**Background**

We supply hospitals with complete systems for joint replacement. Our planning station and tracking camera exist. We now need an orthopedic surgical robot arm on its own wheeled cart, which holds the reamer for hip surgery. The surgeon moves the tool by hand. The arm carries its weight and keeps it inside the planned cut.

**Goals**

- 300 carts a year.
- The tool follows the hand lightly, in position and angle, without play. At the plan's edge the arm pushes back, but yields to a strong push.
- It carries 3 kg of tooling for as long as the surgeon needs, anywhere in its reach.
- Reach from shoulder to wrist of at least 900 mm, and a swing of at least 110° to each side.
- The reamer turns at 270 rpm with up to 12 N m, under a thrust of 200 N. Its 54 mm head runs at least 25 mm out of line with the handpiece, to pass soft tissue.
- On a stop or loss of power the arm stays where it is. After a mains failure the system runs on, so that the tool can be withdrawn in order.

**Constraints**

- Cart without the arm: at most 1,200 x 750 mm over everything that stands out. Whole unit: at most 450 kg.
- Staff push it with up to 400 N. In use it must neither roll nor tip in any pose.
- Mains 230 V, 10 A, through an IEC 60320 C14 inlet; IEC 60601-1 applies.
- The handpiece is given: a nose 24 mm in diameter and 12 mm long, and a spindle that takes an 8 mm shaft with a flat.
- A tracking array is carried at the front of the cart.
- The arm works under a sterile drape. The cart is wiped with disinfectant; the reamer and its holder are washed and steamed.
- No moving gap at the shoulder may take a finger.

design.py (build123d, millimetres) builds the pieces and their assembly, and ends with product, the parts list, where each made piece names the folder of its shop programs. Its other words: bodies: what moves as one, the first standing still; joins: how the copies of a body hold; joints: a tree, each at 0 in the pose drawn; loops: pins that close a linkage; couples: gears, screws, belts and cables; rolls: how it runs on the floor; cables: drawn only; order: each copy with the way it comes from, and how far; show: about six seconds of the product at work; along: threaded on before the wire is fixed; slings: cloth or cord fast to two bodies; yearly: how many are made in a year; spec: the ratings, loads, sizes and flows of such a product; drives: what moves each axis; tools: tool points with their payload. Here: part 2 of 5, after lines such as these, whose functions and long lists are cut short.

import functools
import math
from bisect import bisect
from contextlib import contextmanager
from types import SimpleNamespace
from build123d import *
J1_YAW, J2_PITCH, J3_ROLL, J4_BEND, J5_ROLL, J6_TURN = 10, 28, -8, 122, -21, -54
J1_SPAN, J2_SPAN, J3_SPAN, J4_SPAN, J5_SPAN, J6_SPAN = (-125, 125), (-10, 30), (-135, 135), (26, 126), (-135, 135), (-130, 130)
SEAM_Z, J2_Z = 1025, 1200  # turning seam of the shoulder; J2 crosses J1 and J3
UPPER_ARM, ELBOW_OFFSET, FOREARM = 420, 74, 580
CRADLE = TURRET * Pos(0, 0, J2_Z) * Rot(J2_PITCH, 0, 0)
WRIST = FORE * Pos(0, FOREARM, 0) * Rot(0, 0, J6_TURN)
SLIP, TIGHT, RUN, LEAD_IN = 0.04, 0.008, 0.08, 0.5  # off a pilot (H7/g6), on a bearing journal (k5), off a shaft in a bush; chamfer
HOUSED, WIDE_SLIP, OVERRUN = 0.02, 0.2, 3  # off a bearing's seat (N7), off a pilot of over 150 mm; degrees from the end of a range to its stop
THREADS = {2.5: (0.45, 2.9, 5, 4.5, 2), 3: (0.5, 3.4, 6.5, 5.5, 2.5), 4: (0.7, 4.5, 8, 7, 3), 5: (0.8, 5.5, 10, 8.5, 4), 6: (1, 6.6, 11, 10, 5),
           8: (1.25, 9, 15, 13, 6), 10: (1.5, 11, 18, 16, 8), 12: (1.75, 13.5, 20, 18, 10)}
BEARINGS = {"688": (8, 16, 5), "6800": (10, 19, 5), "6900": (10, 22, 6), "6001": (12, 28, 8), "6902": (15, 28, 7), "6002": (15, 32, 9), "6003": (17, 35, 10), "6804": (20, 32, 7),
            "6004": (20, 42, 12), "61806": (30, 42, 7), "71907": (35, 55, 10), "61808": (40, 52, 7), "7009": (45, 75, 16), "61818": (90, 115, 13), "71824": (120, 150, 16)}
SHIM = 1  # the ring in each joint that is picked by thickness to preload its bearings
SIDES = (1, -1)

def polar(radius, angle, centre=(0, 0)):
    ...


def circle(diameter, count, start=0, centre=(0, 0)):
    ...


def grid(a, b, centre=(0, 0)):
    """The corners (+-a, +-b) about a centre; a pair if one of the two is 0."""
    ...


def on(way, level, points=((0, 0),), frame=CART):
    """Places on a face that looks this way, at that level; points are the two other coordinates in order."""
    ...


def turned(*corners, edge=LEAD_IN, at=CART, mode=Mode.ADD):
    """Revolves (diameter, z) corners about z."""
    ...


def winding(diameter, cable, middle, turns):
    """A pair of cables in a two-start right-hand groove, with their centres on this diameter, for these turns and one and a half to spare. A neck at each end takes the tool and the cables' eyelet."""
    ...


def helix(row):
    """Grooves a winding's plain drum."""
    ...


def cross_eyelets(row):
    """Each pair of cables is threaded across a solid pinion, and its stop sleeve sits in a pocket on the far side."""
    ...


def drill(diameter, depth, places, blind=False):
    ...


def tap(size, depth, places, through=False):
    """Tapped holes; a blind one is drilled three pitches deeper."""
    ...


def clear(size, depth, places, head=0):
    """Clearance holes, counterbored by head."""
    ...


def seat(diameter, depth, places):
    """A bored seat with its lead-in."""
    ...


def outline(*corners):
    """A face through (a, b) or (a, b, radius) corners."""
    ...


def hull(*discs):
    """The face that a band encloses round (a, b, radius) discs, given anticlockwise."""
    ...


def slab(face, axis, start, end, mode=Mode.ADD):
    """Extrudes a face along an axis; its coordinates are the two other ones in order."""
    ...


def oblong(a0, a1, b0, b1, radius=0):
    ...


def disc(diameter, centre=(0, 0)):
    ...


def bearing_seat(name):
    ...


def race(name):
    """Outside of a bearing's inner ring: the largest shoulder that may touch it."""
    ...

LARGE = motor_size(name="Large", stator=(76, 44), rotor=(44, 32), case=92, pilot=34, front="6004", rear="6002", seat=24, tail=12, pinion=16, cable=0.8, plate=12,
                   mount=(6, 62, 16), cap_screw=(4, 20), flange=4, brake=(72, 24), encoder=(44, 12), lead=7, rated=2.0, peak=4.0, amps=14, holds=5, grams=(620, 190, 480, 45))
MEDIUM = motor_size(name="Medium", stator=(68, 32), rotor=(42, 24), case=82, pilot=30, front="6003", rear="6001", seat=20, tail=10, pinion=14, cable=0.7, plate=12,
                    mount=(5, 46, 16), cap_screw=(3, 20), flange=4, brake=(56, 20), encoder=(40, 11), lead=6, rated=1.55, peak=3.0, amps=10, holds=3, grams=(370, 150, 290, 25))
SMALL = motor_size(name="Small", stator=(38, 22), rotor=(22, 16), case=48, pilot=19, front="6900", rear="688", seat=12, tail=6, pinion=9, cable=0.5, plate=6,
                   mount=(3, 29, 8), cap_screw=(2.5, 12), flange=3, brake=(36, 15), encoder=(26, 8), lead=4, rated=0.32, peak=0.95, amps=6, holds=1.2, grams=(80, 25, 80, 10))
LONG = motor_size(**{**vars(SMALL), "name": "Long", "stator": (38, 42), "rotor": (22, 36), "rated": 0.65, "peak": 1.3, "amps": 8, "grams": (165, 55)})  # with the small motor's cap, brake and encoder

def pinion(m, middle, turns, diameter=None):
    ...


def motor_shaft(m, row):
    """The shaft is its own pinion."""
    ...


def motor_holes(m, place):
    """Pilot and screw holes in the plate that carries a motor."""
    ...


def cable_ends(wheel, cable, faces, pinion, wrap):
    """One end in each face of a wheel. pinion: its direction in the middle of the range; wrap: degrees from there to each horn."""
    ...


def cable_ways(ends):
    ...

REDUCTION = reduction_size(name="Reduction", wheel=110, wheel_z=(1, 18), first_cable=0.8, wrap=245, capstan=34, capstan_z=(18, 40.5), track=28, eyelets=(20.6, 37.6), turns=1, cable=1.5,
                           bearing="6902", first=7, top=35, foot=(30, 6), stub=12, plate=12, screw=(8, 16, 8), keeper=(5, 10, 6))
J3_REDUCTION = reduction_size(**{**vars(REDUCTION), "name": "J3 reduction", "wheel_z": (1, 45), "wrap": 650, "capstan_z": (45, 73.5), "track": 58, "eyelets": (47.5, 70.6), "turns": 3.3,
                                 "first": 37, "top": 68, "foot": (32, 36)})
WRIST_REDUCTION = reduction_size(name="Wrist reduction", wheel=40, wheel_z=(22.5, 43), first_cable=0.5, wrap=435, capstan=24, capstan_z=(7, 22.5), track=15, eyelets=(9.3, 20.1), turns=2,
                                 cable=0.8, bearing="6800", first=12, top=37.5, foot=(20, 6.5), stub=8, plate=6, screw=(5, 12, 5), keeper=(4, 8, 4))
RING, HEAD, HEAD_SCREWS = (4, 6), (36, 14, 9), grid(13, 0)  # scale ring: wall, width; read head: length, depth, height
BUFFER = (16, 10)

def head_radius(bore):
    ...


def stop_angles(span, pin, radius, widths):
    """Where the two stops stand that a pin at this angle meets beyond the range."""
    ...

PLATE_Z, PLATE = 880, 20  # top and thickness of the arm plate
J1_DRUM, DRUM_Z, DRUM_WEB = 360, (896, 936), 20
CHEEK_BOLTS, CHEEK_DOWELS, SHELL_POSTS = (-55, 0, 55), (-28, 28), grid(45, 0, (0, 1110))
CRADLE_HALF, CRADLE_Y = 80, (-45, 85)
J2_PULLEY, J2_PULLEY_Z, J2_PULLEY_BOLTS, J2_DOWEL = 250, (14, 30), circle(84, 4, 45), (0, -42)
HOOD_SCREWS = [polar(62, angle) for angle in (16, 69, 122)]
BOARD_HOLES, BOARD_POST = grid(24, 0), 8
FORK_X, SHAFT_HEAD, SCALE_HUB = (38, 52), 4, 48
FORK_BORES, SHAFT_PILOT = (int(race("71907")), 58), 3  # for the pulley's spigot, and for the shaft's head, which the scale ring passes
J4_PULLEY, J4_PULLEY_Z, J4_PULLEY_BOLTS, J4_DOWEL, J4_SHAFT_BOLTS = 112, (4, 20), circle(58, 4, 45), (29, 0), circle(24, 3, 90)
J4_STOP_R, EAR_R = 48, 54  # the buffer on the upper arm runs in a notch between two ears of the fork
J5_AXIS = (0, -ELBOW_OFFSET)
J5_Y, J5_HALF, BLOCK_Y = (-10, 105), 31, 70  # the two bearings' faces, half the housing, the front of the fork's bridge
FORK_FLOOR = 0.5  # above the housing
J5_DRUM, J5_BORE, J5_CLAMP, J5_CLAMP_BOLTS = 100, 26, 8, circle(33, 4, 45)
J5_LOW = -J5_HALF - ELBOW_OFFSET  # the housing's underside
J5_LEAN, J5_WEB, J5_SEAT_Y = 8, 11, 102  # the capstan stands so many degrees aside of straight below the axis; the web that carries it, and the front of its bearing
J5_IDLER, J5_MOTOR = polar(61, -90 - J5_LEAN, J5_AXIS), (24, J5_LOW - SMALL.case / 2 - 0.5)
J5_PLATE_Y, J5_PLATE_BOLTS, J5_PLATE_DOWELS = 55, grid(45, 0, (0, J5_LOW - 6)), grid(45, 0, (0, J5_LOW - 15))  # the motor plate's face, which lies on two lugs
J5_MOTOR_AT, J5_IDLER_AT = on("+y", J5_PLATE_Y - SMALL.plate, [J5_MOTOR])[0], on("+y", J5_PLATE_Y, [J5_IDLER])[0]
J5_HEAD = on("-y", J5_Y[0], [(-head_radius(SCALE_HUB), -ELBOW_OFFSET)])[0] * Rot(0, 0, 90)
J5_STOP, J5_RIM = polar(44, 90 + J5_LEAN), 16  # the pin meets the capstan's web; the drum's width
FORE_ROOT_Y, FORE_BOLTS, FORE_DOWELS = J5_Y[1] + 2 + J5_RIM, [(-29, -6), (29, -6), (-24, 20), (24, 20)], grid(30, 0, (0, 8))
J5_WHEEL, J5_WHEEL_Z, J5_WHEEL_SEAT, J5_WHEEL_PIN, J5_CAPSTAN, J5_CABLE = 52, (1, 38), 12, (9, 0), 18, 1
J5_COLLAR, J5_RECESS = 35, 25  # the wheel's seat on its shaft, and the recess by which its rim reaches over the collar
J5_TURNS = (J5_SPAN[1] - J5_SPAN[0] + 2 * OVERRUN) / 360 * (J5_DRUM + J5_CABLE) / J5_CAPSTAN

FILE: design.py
J5_ROW = winding(J5_CAPSTAN, J5_CABLE, FORE_ROOT_Y - J5_RIM / 2 - J5_PLATE_Y, J5_TURNS)
J5_WHEEL_ENDS, J5_ENDS = cable_ends(J5_WHEEL, LONG.cable, J5_WHEEL_Z, 0, 835), cable_ends(J5_DRUM, J5_CABLE, (FORE_ROOT_Y - J5_RIM, FORE_ROOT_Y), J5_LEAN - 90, 195)
ELBOW_PEG, ELBOW_BOARD = (56, -52), on("-z", J5_LOW, [(-27, 17)])[0] * Rot(0, 0, 90)


def make_elbow_body():
    rear, front = J5_Y
    inner, outer = FORK_X
    top, low = J5_HALF - ELBOW_OFFSET, J5_LOW
    outside, width = bearing_seat("61808")
    folded_at, straight_at = 180 - J4_SPAN[1] - OVERRUN, 180 - J4_SPAN[0] + OVERRUN  # where the buffer ends its run
    with BuildPart() as body:
        with BuildSketch(Plane.YZ):
            add(outline((rear, low), (BLOCK_Y, low), (BLOCK_Y, top + 1), (*polar(EAR_R + 2, folded_at - 18), 6), polar(EAR_R, folded_at), polar(EAR_R + 8, 90),
                        polar(EAR_R, straight_at), (*polar(EAR_R + 2, straight_at + 22), 6), (rear, -43, 9)))
            SlotArc(Edge.make_three_point_arc(*(polar(J4_STOP_R, a) for a in (folded_at, 90, straight_at))), BUFFER[0] + 0.4, mode=Mode.SUBTRACT)
            add(outline(*(polar(radius, a) for radius, a in ((J4_STOP_R, folded_at), (80, folded_at), (80, 104), (80, straight_at), (J4_STOP_R, straight_at), (J4_STOP_R, 120), (J4_STOP_R, 85)))), mode=Mode.SUBTRACT)
        extrude(amount=outer, both=True)
        slab(oblong(-inner, inner, top + FORK_FLOOR, EAR_R), "y", -EAR_R - 2, BLOCK_Y, Mode.SUBTRACT)
        slab(hull((-J5_HALF, low, 0), (J5_HALF, low, 0), (*J5_AXIS, J5_HALF)), "y", BLOCK_Y, front - J5_WEB)
        slab(hull((*J5_IDLER, 23), (*J5_AXIS, J5_HALF)), "y", front - J5_WEB, front)
        for side in SIDES:
            slab(oblong(J5_PLATE_Y, BLOCK_Y, low - 20, low), "x", side * inner, side * outer)  # the motor plate's lugs
            slab(oblong(6, 48, low + 8, -62, 8), "x", side * outer, side * 32, Mode.SUBTRACT)
        drill(round(outside) - 5, front - rear, on("+y", front, [J5_AXIS]))
        seat(outside, width, on("+y", front, [J5_AXIS]) + on("-y", rear, [J5_AXIS]))
        seat(FORK_BORES[0], outer - inner, on("+x", outer))
        seat(FORK_BORES[1], outer - inner, on("-x", -outer))
        drill(BEARINGS["6804"][1] - 3, J5_WEB, on("+y", front, [J5_IDLER]))
        seat(bearing_seat("6804")[0], front - J5_SEAT_Y + BEARINGS["6804"][2], on("+y", front, [J5_IDLER]))
        clear(4, BLOCK_Y - J5_PLATE_Y, on("+y", BLOCK_Y, J5_PLATE_BOLTS))
        drill(4.05, BLOCK_Y - J5_PLATE_Y, on("+y", BLOCK_Y, J5_PLATE_DOWELS))
        tap(6, outer - inner, on("+x", outer, J4_PULLEY_BOLTS), through=True)
        drill(6, outer - inner, on("+x", outer, [J4_DOWEL]))
        drill(6, 10, on("+x", outer, [ELBOW_PEG]) + on("-x", -outer, [ELBOW_PEG]), blind=True)
        tap(3, 8, on("+z", 0, HEAD_SCREWS, J5_HEAD) + on("+z", 0, BOARD_HOLES, ELBOW_BOARD))
    return body.part


def make_j5_motor_plate():
    """Carries the motor, and the rear bearing of the capstan's shaft."""
    (outside, width), (x, z), back = bearing_seat("6800"), J5_PLATE_BOLTS[1], J5_PLATE_Y - SMALL.plate
    with BuildPart() as plate:
        slab(hull((-x, z, 5.5), (-x, z - 10, 5.5), (*J5_IDLER, 14), (*J5_MOTOR, 22), (x, z - 10, 5.5), (x, z, 5.5)), "y", back, J5_PLATE_Y)
        motor_holes(SMALL, J5_MOTOR_AT)
        drill(round(outside) - 2, SMALL.plate, [J5_IDLER_AT])
        seat(outside, width, [J5_IDLER_AT])
        tap(4, SMALL.plate, on("+y", J5_PLATE_Y, J5_PLATE_BOLTS), through=True)
        drill(4, SMALL.plate, on("+y", J5_PLATE_Y, J5_PLATE_DOWELS))
    return plate.part


def make_j5_capstan_shaft():
    """Along z from the motor plate's face. The wheel is pressed on up to the collar, and driven by a pin in it."""
    row, (rear, _, deep), (front, _, width), collar = J5_ROW, BEARINGS["6800"], BEARINGS["6804"], J5_COLLAR
    end, tip = J5_SEAT_Y - J5_PLATE_Y, row.high + row.run_out + 0.5
    with BuildPart() as shaft:
        turned((0, -deep), (rear + TIGHT, -deep), (rear + TIGHT, 0), (J5_WHEEL_SEAT + 3 * TIGHT, 0), (J5_WHEEL_SEAT + 3 * TIGHT, collar), (race("6804"), collar), (race("6804"), end - width),
               (front + TIGHT, end - width), (front + TIGHT, end), (row.neck, end), *row.drum, (row.neck, tip), (0, tip), edge=0.3)
        drill(3, 4, on("-z", collar, [J5_WHEEL_PIN]), blind=True)
        cross_eyelets(row)
        helix(row)
    return shaft.part


def make_j5_wheel():
    low, high = J5_WHEEL_Z
    with BuildPart() as wheel:
        turned((J5_WHEEL_SEAT, low), (J5_WHEEL, low), (J5_WHEEL, high), (J5_RECESS, high), (J5_RECESS, J5_COLLAR), (J5_WHEEL_SEAT, J5_COLLAR), edge=0.3)
        drill(3.05, 7, on("+z", J5_COLLAR, [J5_WHEEL_PIN]), blind=True)
        cable_ways(J5_WHEEL_ENDS)
    return wheel.part


def make_j5_spindle():
    """Along z, which is the link's y. Its flange is the J5 drum."""
    journal, shoulder, (rear, front) = BEARINGS["61808"][0] + TIGHT, int(race("61808")), J5_Y
    with BuildPart() as spindle:
        turned((J5_BORE, rear + 2), (journal, rear + 2), (journal, front), (shoulder, front), (shoulder, front + 2), (J5_DRUM, front + 2), (J5_DRUM, FORE_ROOT_Y), (J5_BORE, FORE_ROOT_Y))
        clear(5, J5_RIM, on("-z", front + 2, FORE_BOLTS), J5_RIM - 6.5)
        drill(4, 6, on("+z", FORE_ROOT_Y, FORE_DOWELS), blind=True)
        drill(5, 12, on("-z", front + 2, [J5_STOP]), blind=True)
        cable_ways(J5_ENDS)
        tap(3, 8, on("-z", rear + 2, J5_CLAMP_BOLTS))
    return spindle.part


def make_j5_clamp_ring():
    pilot = BEARINGS["61808"][0] - SLIP
    with BuildPart() as ring:
        turned((J5_BORE, -2), (pilot, -2), (pilot, SHIM), (SCALE_HUB - SLIP, SHIM), (SCALE_HUB - SLIP, J5_CLAMP), (J5_BORE, J5_CLAMP), edge=0.3)
        clear(3, J5_CLAMP + 2, on("+z", J5_CLAMP, J5_CLAMP_BOLTS))
    return ring.part


# ================================================================ J6, in the forearm's frame
FORE_TOP, FORE_PAD, GRIP_HALF, BEAM_SIDE, BEAM_WALL = 28, -14, 36, 28, 6
LID, LID_Y = 3, (281, 541)
LID_SCREWS = [(side * (BEAM_SIDE - BEAM_WALL / 2), LID_Y[0] + 5 + 50 * k) for side in SIDES for k in range(6)]
J6_MOTOR, J6_IDLER = (0, 232), (0, 270)
J6_MOTOR_AT = on("-z", FORE_PAD + SMALL.plate, [J6_MOTOR])[0] * Rot(0, 0, -90)
J6_PULLEY, J6_PULLEY_Z, J6_BOLTS, J6_DOWEL = 64, (9.5, 21), circle(18, 3, 90), (0, -9)
J6_ENDS, J6_BOLT_SEAT = cable_ends(J6_PULLEY, WRIST_REDUCTION.cable, J6_PULLEY_Z, -90, 230), 11
J6_HEAD = on("-z", 0, [(0, FOREARM - head_radius(SCALE_HUB))])[0]
J6_STOP_R, LUG_SIZE = 26.5, (10, 28, 3)  # the lug on the flange's neck: width, reach, thickness
J6_STOPS = [polar(J6_STOP_R, a, (0, FOREARM)) for a in stop_angles(J6_SPAN, 90, J6_STOP_R, LUG_SIZE[0] + 5)]
FLANGE, FLANGE_Z, FLANGE_PILOT, FLANGE_DOWEL, NECK = 76, (39, 44), 30, (0, 27), 40
FORE_COVER_SCREWS = [(190, 14), (410, 14), (545, 14)]
FORE_BOARD = Pos(0, 178, FORE_TOP)


def make_forearm():
    """With its lid it is a closed box, stiff against the twist of the offset tool."""
    outside, width = bearing_seat("61806")
    right = [(GRIP_HALF, FORE_ROOT_Y), (GRIP_HALF, 290, 40), (BEAM_SIDE, 335, 40), (BEAM_SIDE, FOREARM)]
    with BuildPart() as arm:
        slab(outline(*right, *((-c[0], *c[1:]) for c in reversed(right))) + disc(2 * BEAM_SIDE, (0, FOREARM)), "z", FORE_PAD, FORE_TOP)
        slab(oblong(-40, 40, J6_MOTOR[1] + 24, FOREARM + 40), "z", FORE_PAD, 0, Mode.SUBTRACT)
        slab(oblong(-12, 12, FORE_ROOT_Y, J6_MOTOR[1]), "z", FORE_PAD + SMALL.plate, FORE_TOP, Mode.SUBTRACT)
        slab(disc(SMALL.case + 3, J6_MOTOR), "z", FORE_PAD + SMALL.plate, FORE_TOP, Mode.SUBTRACT)
        slab(disc(18, J6_IDLER), "z", WRIST_REDUCTION.plate, FORE_TOP, Mode.SUBTRACT)
        slab(oblong(-40, 40, *LID_Y), "z", FORE_TOP - LID, FORE_TOP, Mode.SUBTRACT)
        for y0, y1 in ((288, 402), (418, 534)):
            slab(oblong(BEAM_WALL - BEAM_SIDE, BEAM_SIDE - BEAM_WALL, y0, y1, 6), "z", WRIST_REDUCTION.plate, FORE_TOP, Mode.SUBTRACT)
        tap(3, 7, on("+z", FORE_TOP - LID, LID_SCREWS))
        drill(round(outside) - 4, FORE_TOP, on("+z", FORE_TOP, [(0, FOREARM)]))
        seat(outside, width, on("+z", FORE_TOP, [(0, FOREARM)]) + on("-z", 0, [(0, FOREARM)]))
        motor_holes(SMALL, J6_MOTOR_AT)
        drill(WRIST_REDUCTION.stub, WRIST_REDUCTION.plate, on("-z", 0, [J6_IDLER]))
        tap(5, 12, on("-y", FORE_ROOT_Y, FORE_BOLTS))
        drill(4.05, 7, on("-y", FORE_ROOT_Y, FORE_DOWELS), blind=True)
        for (y, z), half in zip(FORE_COVER_SCREWS, (GRIP_HALF, BEAM_SIDE, BEAM_SIDE)):
            tap(3, 8, on("+x", half, [(y, z)]) + on("-x", -half, [(y, z)]))
        tap(3, 8, on("+z", 0, HEAD_SCREWS, J6_HEAD) + on("+z", 0, BOARD_HOLES, FORE_BOARD))
        drill(5, 11, on("+z", FORE_TOP, J6_STOPS), blind=True)
    return arm.part


def make_forearm_lid():
    """Bonded and screwed."""
    with BuildPart() as lid:
        slab(oblong(-BEAM_SIDE - 1, BEAM_SIDE + 1, LID_Y[0] + 0.5, LID_Y[1] - 0.5, 2), "z", FORE_TOP - LID, FORE_TOP)
        clear(3, LID, on("+z", FORE_TOP, LID_SCREWS))
    return lid.part


def make_wrist_flange():
    journal, shoulder, (back, front) = BEARINGS["61806"][0] + TIGHT, int(race("61806")), FLANGE_Z
    (wide, reach, thick), low = LUG_SIZE, FORE_TOP + 0.5
    with BuildPart() as flange:
        turned((0, 2), (journal, 2), (journal, FORE_TOP), (shoulder, FORE_TOP), (shoulder, low), (2 * reach, low), (2 * reach, low + thick), (NECK, low + thick), (NECK, back), (FLANGE, back),
               (FLANGE, front), (FLANGE_PILOT - SLIP, front), (FLANGE_PILOT - SLIP, front + 3), (0, front + 3))
        with BuildSketch(Plane.XY.offset(low)) as round_lug:
            Circle(reach + 1)
            add([disc(NECK), oblong(-wide / 2, wide / 2, 0, reach + 2)], mode=Mode.SUBTRACT)
            fillet(round_lug.vertices().sort_by_distance((0, NECK / 2, 0))[:2], 4)
        extrude(amount=thick, mode=Mode.SUBTRACT)
        tap(8, 16, on("+z", front + 3))
        drill(5, front - back, on("+z", front, [FLANGE_DOWEL]))
        tap(4, 10, on("-z", 2, J6_BOLTS))
        drill(4, 7, on("-z", 2, [J6_DOWEL]), blind=True)
    return flange.part


def make_j6_pulley():
    """Along z from the forearm's underside."""
    pilot, (rim, top) = BEARINGS["61806"][0] - SLIP, J6_PULLEY_Z
    with BuildPart() as pulley:
        turned((0, -2), (pilot, -2), (pilot, SHIM), (SCALE_HUB - SLIP, SHIM), (SCALE_HUB - SLIP, rim), (J6_PULLEY, rim), (J6_PULLEY, top), (0, top), edge=0.3)
        clear(4, top + 2, on("+z", top, J6_BOLTS), top - J6_BOLT_SEAT)
        drill(4.05, top + 2, on("+z", top, [J6_DOWEL]))
        cable_ways(J6_ENDS)
    return pulley.part


# ================================================================ the six pinions, each as long as its joint's whole run winds on it
def direct_pinion(m, middle, span, drum):
    return pinion(m, middle, (span[1] - span[0] + 2 * OVERRUN) / 360 * drum / m.pinion)


def geared_pinion(m, r, step=0, diameter=None):
    """diameter: smaller than the motor's usual pinion, where the joint carries the arm's weight."""
    return pinion(m, m.plate + step + sum(r.wheel_z) / 2, r.turns * r.wheel / (diameter or m.pinion), diameter)


PINIONS = {"J1": direct_pinion(LARGE, sum(DRUM_Z) / 2 - PLATE_Z, J1_SPAN, J1_DRUM), "J2": geared_pinion(LARGE, REDUCTION, diameter=13.8), "J3": geared_pinion(MEDIUM, J3_REDUCTION),
           "J4": geared_pinion(MEDIUM, REDUCTION, diameter=12.3), "J5": pinion(LONG, LONG.plate + sum(J5_WHEEL_Z) / 2, J5_TURNS * J5_WHEEL / LONG.pinion), "J6": geared_pinion(SMALL, WRIST_REDUCTION, FORE_PAD)}


def make_j1_pinion_shaft():
    return motor_shaft(*PINIONS["J1"])


def make_j2_pinion_shaft():
    return motor_shaft(*PINIONS["J2"])


def make_j3_pinion_shaft():
    return motor_shaft(*PINIONS["J3"])


def make_j4_pinion_shaft():
    return motor_shaft(*PINIONS["J4"])


def make_j5_pinion_shaft():
    return motor_shaft(*PINIONS["J5"])


def make_j6_pinion_shaft():
    return motor_shaft(*PINIONS["J6"])


# ================================================================ hip tool, in the wrist's frame; its own z runs along the reamer, its y away from the wrist
TOOL_Z, MOUNT, MOUNT_Z, BRACKET_HALF = 150, 78, 53, 8
TOOL = WRIST * on("+y", 0, [(0, TOOL_Z)])[0]
SLEEVE, SLEEVE_Z, SLEEVE_NOSE = 34, (-95, -53), (24, 10)
RINSE, RINSE_Z, RINSE_ANGLES = (24, 5), -71, (-35, 35, 145, 215)  # the sleeve's rinsing slots
TUBE, TUBE_WALL, TUBE_BORE, COLLAR, COLLAR_Z = 20, 2, 16.5, 42, -122
KNEE_Z, KNEE_ANGLE, KNEE, NOSE = 132, 25, 66, 23  # first bend, its angle, the slanted length, the straight end
KNEE_AT = Pos(0, 0, KNEE_Z) * Rot(-KNEE_ANGLE, 0, 0)
NOSE_AT = KNEE_AT * Pos(0, 0, KNEE) * Rot(KNEE_ANGLE, 0, 0)
BASKET, BASKET_WALL, BASKET_Z, CROSSBAR = 54, 2.2, 35.5, 4
# The crossbar twists in under the heads of four pins, whose collars drive it, and a sprung ball keeps it there
DRIVER, BAR_WIDE, BAR_LIFT, BAYONET, BAYONET_TWIST, PLUNGER_R, DETENT = 32, 5, 5, (4, 5, 9), 16, 12.5, 2.1  # the driver's head; the pin's shank, collar and head; the hole for the ball
BAYONET_PINS = [Rot(0, 0, 90 * k) * Pos(9, -(BAR_WIDE + BAYONET[1]) / 2 - 0.05, BASKET_Z + BAR_LIFT) for k in range(4)]
TOOTH, RAKE, RELIEF = 5, 25, 0.45  # a tooth's hole, and its lean in degrees; how far each land is off centre
ROD, ROD_FLAT, YOKE, YOKE_REACH, YOKE_BORE, YOKE_PIN = 8, 2.5, 13, 21, 12, 15  # drive rod; DIN 808 universal joint 8 x 13 x 42, and its cross pin from the centre
INDEX, INDEX_R, INDEX_ANGLES = 4, 13.5, range(0, 360, 45)  # the handle locks every 45 degrees
BUSH, BUSH_FLANGE, LINER, LINER_FLANGE, HANDPIECE_NOSE = 10, 1.5, 10, (15, 1), (24, 12)
SLEEVE_SCREW = on("+y", SLEEVE / 2, [(0, -70)])[0]
COLLAR_SCREWS = [*on("-y", -COLLAR / 2, [(0, COLLAR_Z + 6)]), Rot(0, 0, 22.5) * on("-y", -COLLAR / 2, [(0, SLEEVE_Z[0] - 6)])[0]]


def make_tool_mount():
    face = FLANGE_Z[1]
    with BuildPart() as mount:
        turned((0, face + 3.2), (FLANGE_PILOT, face + 3.2), (FLANGE_PILOT, face), (MOUNT, face), (MOUNT, face + 5), (MOUNT - 10, MOUNT_Z), (0, MOUNT_Z))
        clear(8, MOUNT_Z - face, on("+z", MOUNT_Z), 2.5)
        drill(5.05, 5.5, on("-z", face, [FLANGE_DOWEL]), blind=True)
    return mount.part


def make_tool_bracket():
    """The swept arm between the mount and the flat on the sleeve."""
    foot = TOOL_Z - SLEEVE / 2 + 2
    with BuildPart() as bracket:
        slab(outline((-33, MOUNT_Z), (-13, MOUNT_Z), (-58, 96, 45), (-60, foot), (-88, foot), (-81, 88, 70)), "x", -BRACKET_HALF, BRACKET_HALF)
        chamfer([e for f in bracket.faces().filter_by(Axis.X) for e in f.edges() if MOUNT_Z + 1 < e.center().Z < foot - 1], 2.5)
    return bracket.part


def make_tool_sleeve():
    rear, front = SLEEVE_Z
    with BuildPart() as sleeve:
        turned((TUBE + 0.1, rear), (SLEEVE, rear), (SLEEVE, front), (SLEEVE_NOSE[0], front + 18), SLEEVE_NOSE, (TUBE + 0.1, SLEEVE_NOSE[1]))
        slab(oblong(-SLEEVE, SLEEVE, rear, front + 18), "y", 2 - SLEEVE / 2, -SLEEVE, Mode.SUBTRACT)
        for angle in RINSE_ANGLES:
            with BuildSketch(Plane.YZ.rotated((0, 0, angle))):
                with Locations((0, RINSE_Z)):
                    SlotOverall(*RINSE, rotation=90)
            extrude(amount=SLEEVE, mode=Mode.SUBTRACT)
        drill(INDEX, 5, on("-z", rear, [(0, INDEX_R)]), blind=True)
        tap(5, (SLEEVE - TUBE) / 2 + 1, [SLEEVE_SCREW], through=True)
    return sleeve.part


def make_handle_collar():
    """Indexes on the sleeve's pin, and takes the nose of the handpiece."""
    front, (nose, deep) = SLEEVE_Z[0], HANDPIECE_NOSE
    with BuildPart() as collar:
        turned((nose, COLLAR_Z), (COLLAR, COLLAR_Z), (COLLAR, front), (TUBE + 0.1, front), (TUBE + 0.1, front - 10), (TUBE_BORE, front - 10), (TUBE_BORE, COLLAR_Z + deep + 0.5), (nose, COLLAR_Z + deep + 0.5))
        drill(INDEX + 0.1, 5, on("+z", front, [polar(INDEX_R, a) for a in INDEX_ANGLES]), blind=True)
        tap(6, (COLLAR - nose) / 2 + 1, [COLLAR_SCREWS[0]], through=True)
        tap(5, (COLLAR - TUBE) / 2 + 1, [COLLAR_SCREWS[1]], through=True)
    return collar.part


TUBE_START, NOSE_END = SLEEVE_Z[0] - 10, NOSE + 8.2
TUBE_LENGTH, HEAD_Z = KNEE_Z - TUBE_START, NOSE_END + BUSH_FLANGE + LINER_FLANGE[1] + 0.2  # the back of the driver's head, from the second bend
BUSHES = {"tube": [BUSH / 2, TUBE_LENGTH - YOKE_REACH - 0.2 - BUSH / 2], "knee": [KNEE / 2], "nose": [NOSE_END - BUSH / 2]}  # their middles
BUSH_PIN_HOLE = 1.98  # tight on a 2 mm pin, which nothing else keeps in


def mitred_tube(length, start, end, windows, bushes, across=()):
    """Handle tube along z; its ends lean by these angles about x. The windows let water in, and the joints' pins."""
    with BuildPart() as tube:
        turned((TUBE_BORE, -10), (TUBE, -10), (TUBE, length + 10), (TUBE_BORE, length + 10))
        split(bisect_by=Plane(Rot(start, 0, 0)), keep=Keep.TOP)
        split(bisect_by=Plane(Pos(0, 0, length) * Rot(end, 0, 0)), keep=Keep.BOTTOM)
        drill(7, TUBE, on("+x", TUBE / 2, [(0, z) for z in windows]))
        drill(BUSH_PIN_HOLE, 3, on("-y", -TUBE / 2, [(0, z) for z in bushes]))
        if across:
            drill(4, TUBE, on("+y", TUBE / 2, [(0, z) for z in across]))
    return tube.part


def make_handle_tube():
    return mitred_tube(TUBE_LENGTH, 0, -KNEE_ANGLE / 2, [TUBE_LENGTH - z for z in (YOKE_PIN, 40)], BUSHES["tube"])


def make_handle_knee():
    return mitred_tube(KNEE, KNEE_ANGLE / 2, KNEE_ANGLE / 2, [10, 21, KNEE - 21, KNEE - 10], BUSHES["knee"], [YOKE_PIN, KNEE - YOKE_PIN])


def make_handle_nose():
    return mitred_tube(NOSE_END, -KNEE_ANGLE / 2, 0, [YOKE_PIN], BUSHES["nose"])


def drive_bush(flange):
    """About its middle, where a pin in the tube's wall keeps it. It carries a liner."""
    bore, outside, root, end = LINER, TUBE_BORE + 3 * TIGHT, TUBE - 8.4, BUSH / 2
    with BuildPart() as bush:
        turned((bore, -end), (outside, -end), (outside, -1.1), (root, -1.1), (root, 1.1), (outside, 1.1), (outside, end), *([(TUBE, end), (TUBE, end + flange)] if flange else []), (bore, end + flange), edge=0.3)
    return bush.part


def make_drive_bush():
    return drive_bush(0)


def make_thrust_bush():
    """Its flange takes the reaming force from the driver's head into the tube."""
    return drive_bush(BUSH_FLANGE)


def make_bush_liner(flanged=False):
    bore, outside, end, (rim, thick) = ROD + RUN, LINER + SLIP, BUSH / 2 + BUSH_FLANGE * flanged, LINER_FLANGE
    with BuildPart() as liner:
        turned((bore, end - BUSH), (outside, end - BUSH), (outside, end), *([(rim, end), (rim, end + thick)] if flanged else []), (bore, end + thick * flanged), edge=0.2)
    return liner.part


def make_thrust_liner():
    return make_bush_liner(True)


ROD_START, PIN_FROM_END = COLLAR_Z - 6, YOKE_PIN - YOKE_REACH + YOKE_BORE
ROD_LENGTHS = (KNEE_Z - YOKE_REACH + YOKE_BORE - ROD_START, KNEE - 2 * (YOKE_REACH - YOKE_BORE))
FLAT_LENGTH = 20


def make_input_rod():
    length = ROD_LENGTHS[0]
    with BuildPart() as rod:
        turned((0, 0), (ROD, 0), (ROD, length), (0, length), edge=0.4)
        slab(oblong(ROD_FLAT, ROD, -ROD, ROD), "z", 0, FLAT_LENGTH, Mode.SUBTRACT)  # the handpiece drives it here
        drill(3.1, ROD, on("+x", ROD / 2, [(0, length - PIN_FROM_END)]))
    return rod.part


def make_middle_rod():
    length = ROD_LENGTHS[1]
    with BuildPart() as rod:
        turned((0, 0), (ROD, 0), (ROD, length), (0, length), edge=0.4)
        drill(3.1, ROD, on("+y", ROD / 2, [(0, PIN_FROM_END), (0, length - PIN_FROM_END)]))
    return rod.part


def make_joint_yoke():
    """Half a universal joint about its centre: the hub along z, the pins along x."""
    with BuildPart() as yoke:
        turned((0, -3), (YOKE, -3), (YOKE, YOKE_REACH), (ROD + SLIP, YOKE_REACH), (ROD + SLIP, YOKE_REACH - YOKE_BORE), (0, YOKE_REACH - YOKE_BORE), edge=0.3)
        slab(hull((0, 0, 2.4), (2.4, 7, 0), (-2.4, 7, 0)) + oblong(-YOKE, YOKE, 7, YOKE_REACH), "x", -YOKE, YOKE, Mode.INTERSECT)
        slab(oblong(-3.8, 3.8, -3, 7), "y", -YOKE, YOKE, Mode.SUBTRACT)
        drill(2.6, YOKE, on("+x", YOKE / 2))
        drill(3, YOKE, on("+x", YOKE / 2, [(0, YOKE_PIN)]))
    return yoke.part


def make_joint_cross():
    with BuildPart() as cross:
        Sphere(3.7)
        slab(disc(2.5), "x", -6, 6)
        slab(disc(2.5), "y", -6, 6)
    return cross.part


def make_basket_driver():
    face = BASKET_Z + BAR_LIFT
    with BuildPart() as driver:
        turned((0, YOKE_REACH - YOKE_BORE), (ROD, YOKE_REACH - YOKE_BORE), (ROD, HEAD_Z), (DRIVER, HEAD_Z), (DRIVER, face), (0, face), edge=0.4)
        drill(BAYONET[0], face - HEAD_Z, BAYONET_PINS)
        tap(4, face - HEAD_Z, on("+z", face, [(PLUNGER_R, 0)]), through=True)
        drill(3.1, ROD, on("+x", ROD / 2, [(0, YOKE_PIN)]))
    return driver.part


def make_bayonet_pin():
    (shank, collar, head), neck = BAYONET, CROSSBAR + 0.2
    with BuildPart() as pin:
        turned((0, -6), (shank + 3 * TIGHT, -6), (shank + 3 * TIGHT, 0), (collar, 0), (collar, neck), (head, neck), (head, neck + 2), (0, neck + 2), edge=0.3)
    return pin.part


def make_ball_plunger():
    with BuildPart() as plunger:
        turned((0, -6.1), (4, -6.1), (4, -0.1), (0, -0.1), edge=0.3)
        with Locations((0, 0, -0.7)):
            Sphere(1.25)
        slab(oblong(-2, 2, -0.3, 0.3), "z", -6.1, -5.3, Mode.SUBTRACT)
    return plunger.part


def make_basket_crossbar():
    """The crossbar back of an acetabular reamer."""
    inside = math.sqrt((BASKET / 2 - BASKET_WALL) ** 2 - (CROSSBAR + BAR_LIFT) ** 2)
    with BuildPart() as bar:
        for angle in (0, 90):
            slab(Rot(0, 0, angle) * oblong(-BASKET / 2, BASKET / 2, -BAR_WIDE / 2, BAR_WIDE / 2), "z", 0, CROSSBAR)
        fillet(bar.edges().filter_by(Axis.Z).sort_by_distance((0, 0, 0))[:4], 1)
        slab(disc(2 * inside), "z", 0, CROSSBAR, Mode.INTERSECT)
        drill(DETENT, CROSSBAR, on("+z", CROSSBAR, circle(2 * PLUNGER_R, 4)))
    return bar.part


def basket_dome():
    """Four lands, each off centre, so that it rises 0.6 to its cutting edge and clears the bone behind it."""
    land = Solid.make_sphere(BASKET / 2 - 0.3).moved(Pos(*polar(RELIEF, 135)) * Rot(0, 0, 200)) & Solid.make_box(BASKET, BASKET, BASKET)
    return land.fuse(*(land.moved(Rot(0, 0, angle)) for angle in (90, 180, 270)))


def on_basket(turn, from_pole, lean=0):
    return Rot(0, 0, turn) * Rot(0, from_pole, 0) * Pos(0, 0, BASKET / 2) * Rot(-lean, 0, 0) * Pos(0, 0, 2)


def make_reamer_basket():
    """Slanted holes through the four edges make raked teeth that overlap in their tracks. It is hardened with its crossbar."""
    with BuildPart() as basket:
        add(basket_dome())
        Sphere(BASKET / 2 - BASKET_WALL, mode=Mode.SUBTRACT)
        drill(TOOTH, 7, [on_basket(90 * k, 18 + 3.5 * k + 14 * row, RAKE) for k in range(4) for row in range(4)])
        drill(TOOTH, 6, [on_basket(45 + 90 * k, from_pole) for k in range(4) for from_pole in (34, 50, 66)])
        drill(6.5, 6, [on_basket(0, 0)])
    return basket.part


def make_handpiece():
    nose, deep = HANDPIECE_NOSE
    with BuildPart() as case:
        turned((0, -316), (15, -316), (17, -290), (22, -288), (26, -270), (30, -268), (36, -244), (44, -242), (46, -208), (40, -206), (40, -136), (46, -134), (46, COLLAR_Z),
               (nose - SLIP, COLLAR_Z), (nose - SLIP, COLLAR_Z + deep), (14.2, COLLAR_Z + deep), (14.2, COLLAR_Z - 10), (0, COLLAR_Z - 10))
        slab(outline((-20, -204, 6), (24, -204, 6), (14, -142, 6), (-20, -142, 6), (-34, -180, 12)), "x", -24, 24)
        with BuildPart() as grip:
            slab(outline((12, -236, 8), (46, -236, 14), (44, -176, 16), (96, -178, 60), (154, -174, 6), (154, -136, 6), (104, -130, 60), (58, -136, 10), (46, COLLAR_Z - 1, 6), (12, COLLAR_Z - 1, 6)), "x", -15, 15)
            fillet([e for f in grip.faces().filter_by(Axis.X) for e in f.edges()], 5.5)
        slab(outline((44, -132), (44, -112, 3), (58, -110, 3), (72, -134)), "x", -7, 7)  # trigger
        slab(outline((24, -124), (30, -104, 2), (56, -99, 1), (34, -110, 3), (40, -124)), "x", -4, 4)  # release lever
        slab(disc(16, (0, -180)), "y", -30, -44)
        with BuildSketch(Plane.XZ.offset(42)):
            with Locations((0, -179)):
                SlotOverall(82, 24, rotation=90)
        extrude(amount=11)
        fillet(case.edges().group_by(Axis.Y)[0], 4.5)
    return case.part

def make_handpiece_spindle():
    with BuildPart() as spindle:
        turned((0, COLLAR_Z - 9.9), (14, COLLAR_Z - 9.9), (14, COLLAR_Z + 12), (0, COLLAR_Z + 12))
        slab(disc(ROD + SLIP) - oblong(ROD_FLAT + SLIP, ROD, -ROD, ROD), "z", ROD_START, COLLAR_Z + 12, Mode.SUBTRACT)
    return spindle.part


def make_strain_relief():
    with BuildPart() as relief:
        turned((0, -366), (12, -366), (15, -316), (0, -316))
    return relief.part


# ================================================================ sculpted bodies
def smooth(rows, x):
    """The row at x, on curves that pass through the given rows and never overshoot them."""
    k = min(max(bisect([r[0] for r in rows], x) - 1, 0), len(rows) - 2)
    rate = lambda i, c: (rows[i + 1][c] - rows[i][c]) / (rows[i + 1][0] - rows[i][0])

    def slope(i, c):
        p, q = rate(max(i - 1, 0), c), rate(min(i, len(rows) - 2), c)
        return 2 * p * q / (p + q) if p * q > 0 else 0

    h = rows[k + 1][0] - rows[k][0]
    t = (x - rows[k][0]) / h
    return [(1 + 2 * t) * (1 - t) ** 2 * rows[k][c] + t * (1 - t) ** 2 * h * slope(k, c) + t * t * (3 - 2 * t) * rows[k + 1][c] + t * t * (t - 1) * h * slope(k + 1, c) for c in range(1, len(rows[0]))]


def fair(point, t):
    """The fair curve (a cubic B-spline) that follows the corners point(0), point(1), ... at t."""
    k = math.floor(t)
    f = t - k
    weights = ((1 - f) ** 3, 3 * f**3 - 6 * f * f + 4, -3 * f**3 + 3 * f * f + 3 * f + 1, f**3)
    corners = [point(k + i - 1) for i in range(4)]
    return tuple(sum(w * c[n] for w, c in zip(weights, corners)) / 6 for n in range(len(corners[0])))


def ring(points):
    return Wire([Edge.make_spline([Vector(p) for p in points], periodic=True, parameters=list(range(len(points) + 1)))])


def prism(face, axis, start=-700, end=1500):
    with BuildPart(mode=Mode.PRIVATE) as bar:
        slab(face, axis, start, end)
    return bar.part


def tapered(first, last, axis, start, end):
    """The body between two like outlines across an axis."""
    plane, sign = {"x": (Plane.YZ, 1), "y": (Plane.XZ, -1), "z": (Plane.XY, 1)}[axis]
    return Solid.make_loft([face.outer_wire().moved(Location(plane.offset(sign * level))) for face, level in ((first, start), (last, end))], ruled=True)


def slot(half, low, high, centre=0):
    return hull((centre, low + half, half), (centre, high - half, half))


def mirrored(piece):
    with BuildPart() as other:
        add(mirror(piece, Plane.YZ, mode=Mode.PRIVATE))
    return other.part


# ================================================================ cabinet panels: one skin, moulded in pieces
NECK_R, PANEL, SEAM, DRAFT = 214, 4.2, 0.7, math.tan(math.radians(1))  # the neck's radius, the wall, half a seam
PANEL_CORNER, RIM_NOSE = 2.1, 0.5  # radii: inside a panel's corners, and on a rim that a slanted cut would leave as a feather
# height, half width, front, rear, front corner, rear corner
WALLS = [(-10, 256, -205, 570, 100, 58), (40, 267, -252, 590, 112, 58), (110, 274, -272, 606, 120, 58), (190, 279, -279, 618, 124, 58), (290, 276, -280, 616, 134, 58),
         (400, 268, -280, 594, 142, 55), (510, 262, -279, 577, 136, 52), (620, 257, -277, 577, 120, 52)]
BROW = (251, -268, 579, 104, 52)
# for each station from the front to the rear: height of the brow, how far the top reaches in, height there, height at the neck's foot
TOP = [(800, 14, 852, 895), (805, 15, 856, 897), (822, 18, 866, 899), (845, 22, 880, 901), (868, 23, 890, 903), (886, 18, 900, 907), (903, 12, 912, 915), (927, 10, 934, 936), (950, 12, 958, 952),
       (970, 16, 980, 958), (976, 18, 989, 960), (979, 18, 991, 961), (981, 18, 992, 962), (984, 18, 994, 963), (986, 18, 997, 964), (986, 18, 997, 964)]
STATIONS = len(TOP) - 1
SIDE_EDGE = [(129, 163), (141, 344), (178, 800, 150), (243, 903), (243, SEAM_Z)]  # between white and grey, from the front
SKIRT_EDGE = [(-300, 163), (-235, 163, 300), (507, 243, 300), (700, 243)]  # from the side
SKIRT_FOOT = [(700, 130), (420, 130, 70), (385, 30, 10), (-72, 30, 8), (-80, 126, 48), (-176, 126, 60), (-252, 58), (-300, 58)]
SHIELD_FOOT, NECK_SEAM, REAR_SEAM, DECK_FOOT, SKIRT_FRONT = 275, -10, 545, 905, 169
RECESS, RECESS_Y = (27, 364, 915), -226  # the tracker arm's bed: half width, bottom, top; its floor
TRACKER_Z, KNOBS, POCKET, BALL_POST = 880, grid(115, 0, (0, 818)), (19, 735, 828, -200), (-140, 824)
BAY, BAY_Y, BAY_SCREWS = (192, 620, 860), 550, grid(175, 95, (0, 740))  # the connector bay
HANDLE_FEET = grid(220, 0, (0, 494))


def plan(w, front, rear, rf, rr):
    """Corners of the cabinet's right half, from the middle of the front to the middle of the rear."""
    return [(0, front), (0.5 * (w - rf), front + 2), (w - rf, front + 8), (w - 0.5 * rf, front + 8 + 0.13 * rf), (w - 0.13 * rf, front + 8 + 0.5 * rf), (w - 1, front + 8 + rf), (w, front + 70 + rf),
            (w, 30), (w, 190), (w, 350), (w, rear - rr - 75), (w, rear - rr - 10), (w - 0.25 * rr, rear - 10 - 0.25 * rr), (w - rr, rear - 9), (0.55 * (w - rr), rear - 2), (0, rear)]


@functools.cache
def cabinet_corner(station, level):
    station = (station + STATIONS) % (2 * STATIONS) - STATIONS
    k, side = abs(station), -1 if station < 0 else 1
    if level < len(WALLS):
        z, *sizes = WALLS[max(level, 0)]
        x, y = plan(*sizes)[k]
        return side * x, y, z + 50 * min(level, 0)
    (x, y), (brow, reach, crown, foot) = plan(*BROW)[k], TOP[k]
    half, front, rear, rf, rr = BROW
    xi, yi = plan(half - reach, front + reach, rear - reach, rf, rr - reach / 2)[k]
    way = math.pi * smooth([(0, 0), (2, 0.17), (5, 0.31), (7, 0.52), (9, 0.74), (12, 0.87), (STATIONS, 1)], k)[0]
    out = lambda r: (r * math.sin(way), -r * math.cos(way))
    neck = NECK_R + 2.5
    xf, yf = out(neck + min(0.35 * (math.hypot(xi, yi) - neck), 45))
    back = max(y / rear, 0)
    rows = [(x + 3, y + 4 * back, (2 * brow + WALLS[-1][0]) / 3 - 10), (x + 0.4, y, brow - 32), (x - 0.8, y - 2 * back, brow), (xi, yi, crown), ((xi + xf) / 2, (yi + yf) / 2, (crown + foot) / 2 + 2), (xf, yf, foot),
            (*out(neck + 3), foot + 0.25 * (SEAM_Z - foot)), (*out(neck + 1), foot + 0.6 * (SEAM_Z - foot)), (*out(neck), SEAM_Z), (*out(neck - 1), SEAM_Z + 30), (*out(neck - 2), SEAM_Z + 60), (*out(neck - 3), SEAM_Z + 90)]
    x, y, z = rows[min(level - len(WALLS), len(rows) - 1)]
    return (side * x if k % STATIONS else 0), y, z


def cabinet_point(u, v, depth=0):
    """The point at station u and level v, this deep under the skin."""
    at = lambda u, v: Vector(fair(lambda level: fair(lambda station: cabinet_corner(station, level), u), v))
    return at(u, v) - (at(u + 0.01, v) - at(u - 0.01, v)).cross(at(u, v + 0.01) - at(u, v - 0.01)).normalized() * depth if depth else at(u, v)


@functools.cache
def cabinet(depth=0):
    levels, rings = [k / 2 for k in range(2 * len(WALLS) + 21)], []
    for v in levels:
        points = [cabinet_point(u / 2, v, depth) for u in range(-2 * STATIONS, 2 * STATIONS)]
        rings.append(ring([Vector(p.X, p.Y, points[0].Z) for p in points] if v in (levels[0], levels[-1]) else points))
    return Solid.make_loft(rings)


def recess(depth=0):
    half, low, high = RECESS
    dent = tapered(slot(half + depth, low - depth, high + depth), slot(half + depth + 7, low - depth - 7, high + depth + 7), "y", RECESS_Y + depth, RECESS_Y + depth - 70)
    return dent.fillet(PANEL_CORNER + depth, dent.faces().sort_by(Axis.Y)[-1].edges())


def bay(depth=0):
    half, low, high = BAY
    shape = lambda more: oblong(-half - more, half + more, low - more, high + more, 14 + more)
    dent = tapered(shape(depth), shape(depth + 8), "y", BAY_Y + PANEL - depth, BAY_Y + PANEL - depth + 50)
    return dent.fillet(PANEL_CORNER + depth, dent.faces().sort_by(Axis.Y)[0].edges())


def shifted(corners, a=0, b=0):
    return [(c[0] + a, c[1] + b, *c[2:]) for c in corners]


def both_sides(corners):
    return outline(*corners, *((-c[0], *c[1:]) for c in reversed(corners)))


def shield_outline(more):
    return both_sides([(SIDE_EDGE[1][0] - 4.5 + more, SHIELD_FOOT - more, 66 + more), *shifted(SIDE_EDGE[1:], more)])


def panel_parts(keep, cut=(), dent=None, grooves=()):
    """A panel is the skin inside all the prisms that it keeps to, less its openings; the first of these is the room behind it."""

    def skin(depth, radius, grooves=()):
        with BuildPart(mode=Mode.PRIVATE) as body:
            add(cabinet(depth))
            if dent:
                bounds = keep[0].bounding_box()
                with Locations(bounds.center()):
                    Box(*(bounds.size + Vector(80, 80, 80)), mode=Mode.INTERSECT)
                add(dent(depth), mode=Mode.SUBTRACT)
                fillet([e for e in body.edges(Select.NEW) if e.geom_type == GeomType.BSPLINE], radius)
            for groove in grooves:
                add(groove, mode=Mode.SUBTRACT)
        return body.part

    return SimpleNamespace(outer=skin(0, PANEL - 0.2, grooves), keep=keep, openings=[skin(PANEL, PANEL_CORNER), *cut])


def panel(parts):
    with BuildPart() as sheet:
        add(parts.outer)
        for region in parts.keep:
            add(region, mode=Mode.INTERSECT)
        for cutter in parts.openings:
            add(cutter, mode=Mode.SUBTRACT)
    return sheet.part


def front_drafted(edge, front=-282, deep=66):
    """A prism from the front whose outline keeps half a seam back, and further with the draft."""
    return tapered(edge(SEAM), edge(SEAM + deep * DRAFT), "y", front, front + deep)


def side_panel_parts():
    front = outline((SIDE_EDGE[0][0] + SEAM - 1, 148), *shifted(SIDE_EDGE[1:], SEAM), (300, SEAM_Z), (300, 148))
    side = outline(*shifted(SKIRT_EDGE[:3], 0, SEAM), (REAR_SEAM - SEAM, SKIRT_EDGE[3][1] + SEAM), (REAR_SEAM - SEAM, SEAM_Z + 9), (-300, SEAM_Z + 9))
    window = oblong(BALL_POST[0] - 14, BALL_POST[0] + 14, BALL_POST[1] - 14, BALL_POST[1] + 14, 4)
    return panel_parts([prism(front, "y"), prism(side, "x")], [prism(o, "x", 150, 300) for o in (slot(*POCKET), window)])


@functools.cache
def make_right_side_panel():
    return panel(side_panel_parts())


def make_left_side_panel():
    return mirrored(make_right_side_panel())


def front_shield_parts():
    holes = [disc(28, at) for at in KNOBS] + [disc(THREADS[10][1], (0, TRACKER_Z))]
    return panel_parts([prism(shield_outline(-SEAM), "y", -300, NECK_SEAM - SEAM)], [prism(o, "y") for o in holes], recess)


def make_front_shield():
    return panel(front_shield_parts())


def lower_front_panel_parts():
    (x, z), (top_x, top_z) = SIDE_EDGE[:2]
    tip = SHIELD_FOOT + 38
    edge = lambda less: both_sides([(x - less, z + less), (x - less + (top_x - x) * (tip - z) / (top_z - z), tip - less + SEAM)])
    return panel_parts([front_drafted(edge)], [front_drafted(shield_outline)])


def make_lower_front_panel():
    return panel(lower_front_panel_parts())


def deck_parts():
    half = SIDE_EDGE[-1][0] - SEAM
    parts = panel_parts([prism(oblong(-half, half, NECK_SEAM + SEAM, 700), "z", DECK_FOOT + SEAM, SEAM_Z)], [prism(slot(10, y - 10, y + 26, x), "z") for x, y in HANDLE_FEET])
    wall = (parts.keep[0] - parts.openings.pop(0)).solid()
    parts.keep = [wall.fillet(RIM_NOSE, [e for e in wall.edges().filter_by(GeomType.BSPLINE) if abs((e @ 0.5).X) > half - 0.01])]  # under the side seams
    return parts


def make_deck():
    return panel(deck_parts())


def rear_panel_parts():
    half, low, high = BAY
    holes = [oblong(46 - half, half - 46, low + 14, high - 14, 10)] + [disc(THREADS[6][1], at) for at in BAY_SCREWS]
    return panel_parts([prism(oblong(-300, 300, SKIRT_EDGE[3][1] + SEAM, DECK_FOOT - SEAM), "y", REAR_SEAM + SEAM, 700)], [prism(o, "y") for o in holes], bay)


def make_rear_panel():
    return panel(rear_panel_parts())


def skirt_parts():
    edge = outline(*shifted(SKIRT_EDGE[:3], 0, -SEAM), (REAR_SEAM - SEAM, SKIRT_EDGE[3][1] - SEAM), (REAR_SEAM - SEAM, SKIRT_FOOT[0][1]), *SKIRT_FOOT[1:])
    return panel_parts([prism(edge, "x", SKIRT_FRONT + SEAM, 300)])


@functools.cache
def make_right_skirt():
    return panel(skirt_parts())


def make_left_skirt():
    return mirrored(make_right_skirt())


SKIRT_GROOVE = (2, 1.2)  # width, depth; the two grooves carry the side panels' seams down


def front_skirt_parts():
    top = SKIRT_EDGE[0][1]
    edge = lambda less: both_sides([(SKIRT_FRONT - less, top - less), (SKIRT_FRONT - less, 43 + less, 12), (SKIRT_FRONT - 30 - less, 29 + less, 30)])
    lines = [oblong(x - SKIRT_GROOVE[0] / 2, x + SKIRT_GROOVE[0] / 2, 20, top + 9) for x, _ in grid(SIDE_EDGE[0][0], 0)]
    return panel_parts([front_drafted(edge)], [front_drafted(lambda more: slot(10 + more, 67 - more, 115 + more))], grooves=[prism(line, "y", -300, -150) - cabinet(SKIRT_GROOVE[1]) for line in lines])


def make_front_skirt():
    return panel(front_skirt_parts())


def rear_skirt_parts():
    edge = lambda less: oblong(-300, 300, SKIRT_FOOT[0][1] + less, SKIRT_EDGE[3][1] - SEAM - less)
    return panel_parts([tapered(edge(80 * DRAFT), edge(0), "y", REAR_SEAM + SEAM, REAR_SEAM + 80)])


def make_rear_skirt():
    return panel(rear_skirt_parts())


# ================================================================ covers of the arm: moulded halves, from the parting at x = 0
COVER, COVER_CORNER, COVER_ROOT = 3, 1.5, 0.8  # the wall; radii inside its corners and at the roots of ribs and bosses
SEAM_LEAN = 3  # degrees with which a half leaves the parting, so that its mould shuts at a slant in the openings


def pillow(rim, flat, width, depth=0, flare=0):
    """A half body that swells from the outline rim (y, z) at x = 0 to the flat face at x = width. flare: how much wider it is at the parting itself."""
    count, rings, start = len(rim), [], math.sin(math.radians(2))
    along = lambda corners, t: Vector(0, *fair(lambda k: corners[k % count], t))
    for step in range(11):
        lean = math.radians(2 + 8.4 * step)
        x, points = (width - depth) * (math.sin(lean) - start) / (1 - start), []
        for t in (k / 2 for k in range(2 * count)):
            inward = Vector(1, 0, 0).cross(along(rim, t + 0.01) - along(rim, t - 0.01)).normalized()
            points.append(along(flat, t) + (along(rim, t) + inward * (depth - flare * (step == 0)) - along(flat, t)) * math.cos(lean) + Vector(x, 0, 0))
        rings.append(ring(points))
    return Solid.make_loft(rings)


def half_ring(points, spacing=None):
    return Wire([Edge.make_spline(points, parameters=spacing or list(range(len(points)))), Edge.make_line(points[-1], points[0])])


def sleeve(rows, depth, count):
    """A half body along y through rows (y, z0, z1, half width, fullness, depth of six flutes)."""
    sized = [(y, *smooth(rows, y)) for y in (rows[0][0] + (rows[-1][0] - rows[0][0]) * k / 600 for k in range(601))]
    run, wires = [0], []
    for a, b in zip(sized, sized[1:]):
        run.append(run[-1] + math.hypot(b[0] - a[0], max(abs(b[c] - a[c]) for c in (1, 2, 3))))
    for k in range(count):
        i = min(bisect(run, run[-1] * k / (count - 1)), 600) if k else 0
        y, z0, z1, half, full, flute = sized[i]
        a, b = sized[max(i - 1, 0)], sized[min(i + 1, 600)]
        steep = math.atan2(b[3] - a[3], b[0] - a[0])
        y, high, half, points = y + depth * math.sin(steep), (z1 - z0) / 2 - depth, half - depth * math.cos(steep), []
        for j in range(25):
            c, s = math.cos(math.pi * j / 24), math.sin(math.pi * j / 24)
            r = (abs(c) ** full + abs(s) ** full) ** (-1 / full) * (1 - flute / high * math.sin(math.pi * j / 8) ** 4)
            points.append(Vector(half * r * s if 0 < j < 24 else 0, y, (z0 + z1) / 2 + high * r * c * (1 - math.radians(SEAM_LEAN) * half / high * (s - 0.25) * abs(c))))
        wires.append(half_ring(points))
    return Solid.make_loft(wires)


def bulb(profile, depth=0, y=0):
    """The right half of a body that is round about an upright axis at y, through profile (radius, z); it runs out to the parting along its tangents."""
    curve = Edge.make_spline([Vector(0, -r, z) for r, z in profile])
    points = [curve @ (k / 16) + Vector(-1, 0, 0).cross(curve % (k / 16)) * depth for k in range(17)]
    quarter = [0, SEAM_LEAN / 2, SEAM_LEAN, 2 * SEAM_LEAN, *range(10, 90, 10)]
    turns = [*quarter, 90, *(180 - turn for turn in reversed(quarter))]
    round_plan = [polar(1 / math.cos(math.radians(max(SEAM_LEAN - min(turn, 180 - turn), 0))), turn) for turn in turns]
    return Solid.make_loft([half_ring([Vector(round(-p.Y * s, 9), y + p.Y * c, p.Z) for c, s in round_plan], turns) for p in points])


def peg(at, diameter, start, end, draft=DRAFT):
    """A drafted round along x that has this diameter at start, and grows toward end."""
    return Solid.make_cone(diameter / 2, diameter / 2 + abs(end - start) * draft, abs(end - start), Plane((start, *at), z_dir=(end - start, 0, 0)))


def trim(corners, reach=320):
    """An opening along x whose edges lean toward the core; its corners go anticlockwise."""
    points, leaning = [Vector(c[0], c[1]) for c in corners], []
    for a, b, c, corner in zip(points[-1:] + points, points, points[1:] + points[:1], corners):
        u, v = (Vector(0, 0, 1).cross(way).normalized() for way in (b - a, c - b))
        inward = b + (u + v) * (reach * DRAFT / (1 + u.dot(v)))
        leaning.append((inward.X, inward.Y, *(r - math.copysign(reach * DRAFT, u.cross(v).Z) for r in corner[2:])))
    return tapered(outline(*corners), outline(*leaning), "x", -1, reach - 1)


def blended(made, first, second, radius, where=lambda edge: True):
    """What is made of two bodies, with a radius where their skins meet."""
    made = made.solid()
    return made.fillet(radius, [e for e in new_edges(first, second, combined=made) if (e @ 0.5).X > 0.5 and where(e)])


def cover_parts(outer, room, openings=(), bosses=(), lugs=(), sunk=(), cored=(), slanted=None):
    """lugs stand outside and bosses inside; sunk holes open to the outside and cored ones to the inside. slanted: an opening that cuts the wall at a slant, and leaves it a round nose."""
    for boss in bosses:
        room = blended(room - boss, room, boss, COVER_ROOT)
    if slanted:
        room = blended(room + slanted, room, slanted, RIM_NOSE, lambda edge: edge.geom_type == GeomType.BSPLINE and edge.length > 50)
    return SimpleNamespace(outer=outer, room=room, openings=list(openings), lugs=list(lugs), sunk=list(sunk), cored=list(cored))


def cover(parts, side=1):
    with BuildPart() as half:
        add([parts.outer, *parts.lugs])
        add(parts.room, mode=Mode.SUBTRACT)
        for cutter in parts.openings + parts.sunk + parts.cored:
            add(cutter, mode=Mode.SUBTRACT)
    return half.part if side > 0 else mirrored(half.part)


def screw_well(at, size, foot, top=140, play=0):
    """A boss from the wall down to x = foot, cored from outside for a screw's head; and its holes. play: draws the screw's hole out to a slot along y."""
    _, hole, bore, *_ = THREADS[size]
    start, end, (y, z) = foot - 1, foot + COVER + 1, at
    long_hole = lambda radius: hull((y - play / 2, z, radius), (y + play / 2, z, radius))
    way = tapered(long_hole(hole / 2), long_hole(hole / 2 + (end - start) * DRAFT), "x", start, end) if play else peg(at, hole, start, end)
    return peg(at, bore + 4.5, foot, top), [peg(at, bore, foot + COVER, top), way]


def seam_screw(at, side, top):
    """Holes for a tapping screw across the parting: its well in one half (side 1), its pilot in the other."""
    return ([peg(at, 6.2, COVER, top), peg(at, 3.2, -1, COVER + 1)], []) if side > 0 else ([], [peg(at, 2.3, 8.5, -1)])


# ---------------------------------------------------------------- shoulder shells, in the turret's frame
BULB = [(208, 1005), (219, 1028), (245, 1086), (261, 1131), (263, 1160), (254, 1195), (236, 1230), (208, 1262), (162, 1301), (120, 1336), (95, 1356)]
SCOOP, SCOOP_Y = [(278, 990), (294, 1051), (305, 1103), (311, 1145), (307, 1180), (282, 1228), (250, 1264), (210, 1298), (150, 1340), (105, 1366)], 65
SHELL_GAP, SHELL_LIP, SHELL_NOTCH, SHELL_SOCKET = 127, 1176, 1058, 226  # half the slot for the hood, its front and rear ends; the mouths of the posts' sockets
LATCHES = [(-230, 1043), (-249, 1164), (230, 1043)]


@functools.cache
def shoulder_parts(side):
    holes = [seam_screw(at, side, 14) for at in LATCHES]
    gap = lambda floor: outline((-SHELL_GAP, floor), (0, floor), (SHELL_GAP, floor + 2, 88), (SHELL_GAP, 1400), (-SHELL_GAP, 1400))
    return cover_parts(bulb(BULB) & bulb(SCOOP, 0, SCOOP_Y), bulb(BULB, COVER) & bulb(SCOOP, COVER, SCOOP_Y),
                       [trim([(-300, 900), (300, 900), (300, SEAM_Z + 6), (-300, SEAM_Z + 6)]), prism(gap(SHELL_LIP), "y", -300, 0), prism(gap(SHELL_NOTCH), "y", 0, 300)],
                       [peg(at, 14.5, SHELL_SOCKET, 270) - peg(at, 9.1, 271, SHELL_SOCKET - 1) for at in SHELL_POSTS], [peg(at, 11, 12, 0) for at in LATCHES],
                       [h for sunk, _ in holes for h in sunk], [h for _, cored in holes for h in cored])


def make_right_shoulder_shell():
    return cover(shoulder_parts(1))


def make_left_shoulder_shell():
    return cover(shoulder_parts(-1), -1)


HOOD = CRADLE * Rot(-J2_PITCH, 0, 0)
HOOD_HALF, CROWN_HALF, HOOD_NOTCH = 120, 150, 84
HOOD_RIM = [(-150, -190), (-40, -125), (90, -125), (205, -75), (215, 40), (180, 160), (90, 260), (-60, 290), (-205, 250), (-250, 120), (-240, 0), (-215, -105)]
HOOD_FLAT = [(-90, -100), (-30, -85), (70, -85), (140, -50), (150, 30), (125, 120), (60, 200), (-40, 230), (-135, 200), (-172, 105), (-160, 5), (-135, -65)]
CROWN_RIM = [(-300, -260), (0, -280), (290, -200), (250, 10), (150, 130), (40, 192), (-60, 202), (-170, 188), (-300, 160), (-400, 50), (-400, -120)]
CROWN_FLAT = [(-200, -160), (0, -170), (150, -130), (120, -40), (60, 10), (10, 40), (-50, 50), (-130, 45), (-210, 25), (-260, -20), (-260, -100)]
HOOD_TAIL = [(162, 8, 8), (152, -22, 8), (120, -22, 8), (104, 14, 20)]  # never leaves the screen's slot
HOOD_HEM = [(260, 8), *HOOD_TAIL, (80, 29, 20), (-25, 29, 20), (-45, 12, 30), (-200, -198), (-200, -260), (260, -260)]
HOOD_FEET = {1: CRADLE_HALF + J2_PULLEY_Z[1], -1: CRADLE_HALF}  # on the J2 pulley and on the cradle
HOOD_WELLS = [polar(math.hypot(*at), math.degrees(math.atan2(at[1], at[0])) + J2_PITCH) for at in HOOD_SCREWS]


@functools.cache
def hood_body(depth):
    flanks, crown = pillow(HOOD_RIM, HOOD_FLAT, HOOD_HALF, depth), pillow(CROWN_RIM, CROWN_FLAT, CROWN_HALF, depth)
    return blended(flanks & crown, flanks, crown, COVER_CORNER) if depth else flanks & crown


def hood_parts(side):
    wells = [screw_well(at, 4, HOOD_FEET[side]) for at in HOOD_WELLS]
    notch = prism(hull((0, 0, HOOD_NOTCH), (0, -200, HOOD_NOTCH - 3.5)), "y", 100, 300).moved(Rot(J2_PITCH, 0, 0))
    return cover_parts(hood_body(0), hood_body(COVER), [trim(HOOD_HEM), notch], [boss for boss, _ in wells], sunk=[h for _, holes in wells for h in holes])


def make_right_hood():
    return cover(hood_parts(1))


def make_left_hood():
    return cover(hood_parts(-1), -1)


# ---------------------------------------------------------------- upper arm and elbow; angles about J4 run from y toward z
UPPER_ROWS = [(130, -80, 80, 80, 2, 0), (212, -79, 81, 80, 2, 0), (270, -75, 88, 83, 2.8, 0), (315, -72, 76, 81, 3.8, 0), (355, -69, 60, 78, 5, 0), (400, -64, 52, 77, 5, 0)]
UPPER_START, UPPER_EDGES, CHEEK, ELBOW_EDGES = 140, (141, 222), 70, (-8, 204)  # the outer edges are still apart when the straightened elbow is on its buffer
ELBOW_HALF, ELBOW_END, ELBOW_CAP, ELBOW_PORT = 78, 132, (28, 2), (119, -23)  # the port grazes the left half over the inner bellows, and so shows oval
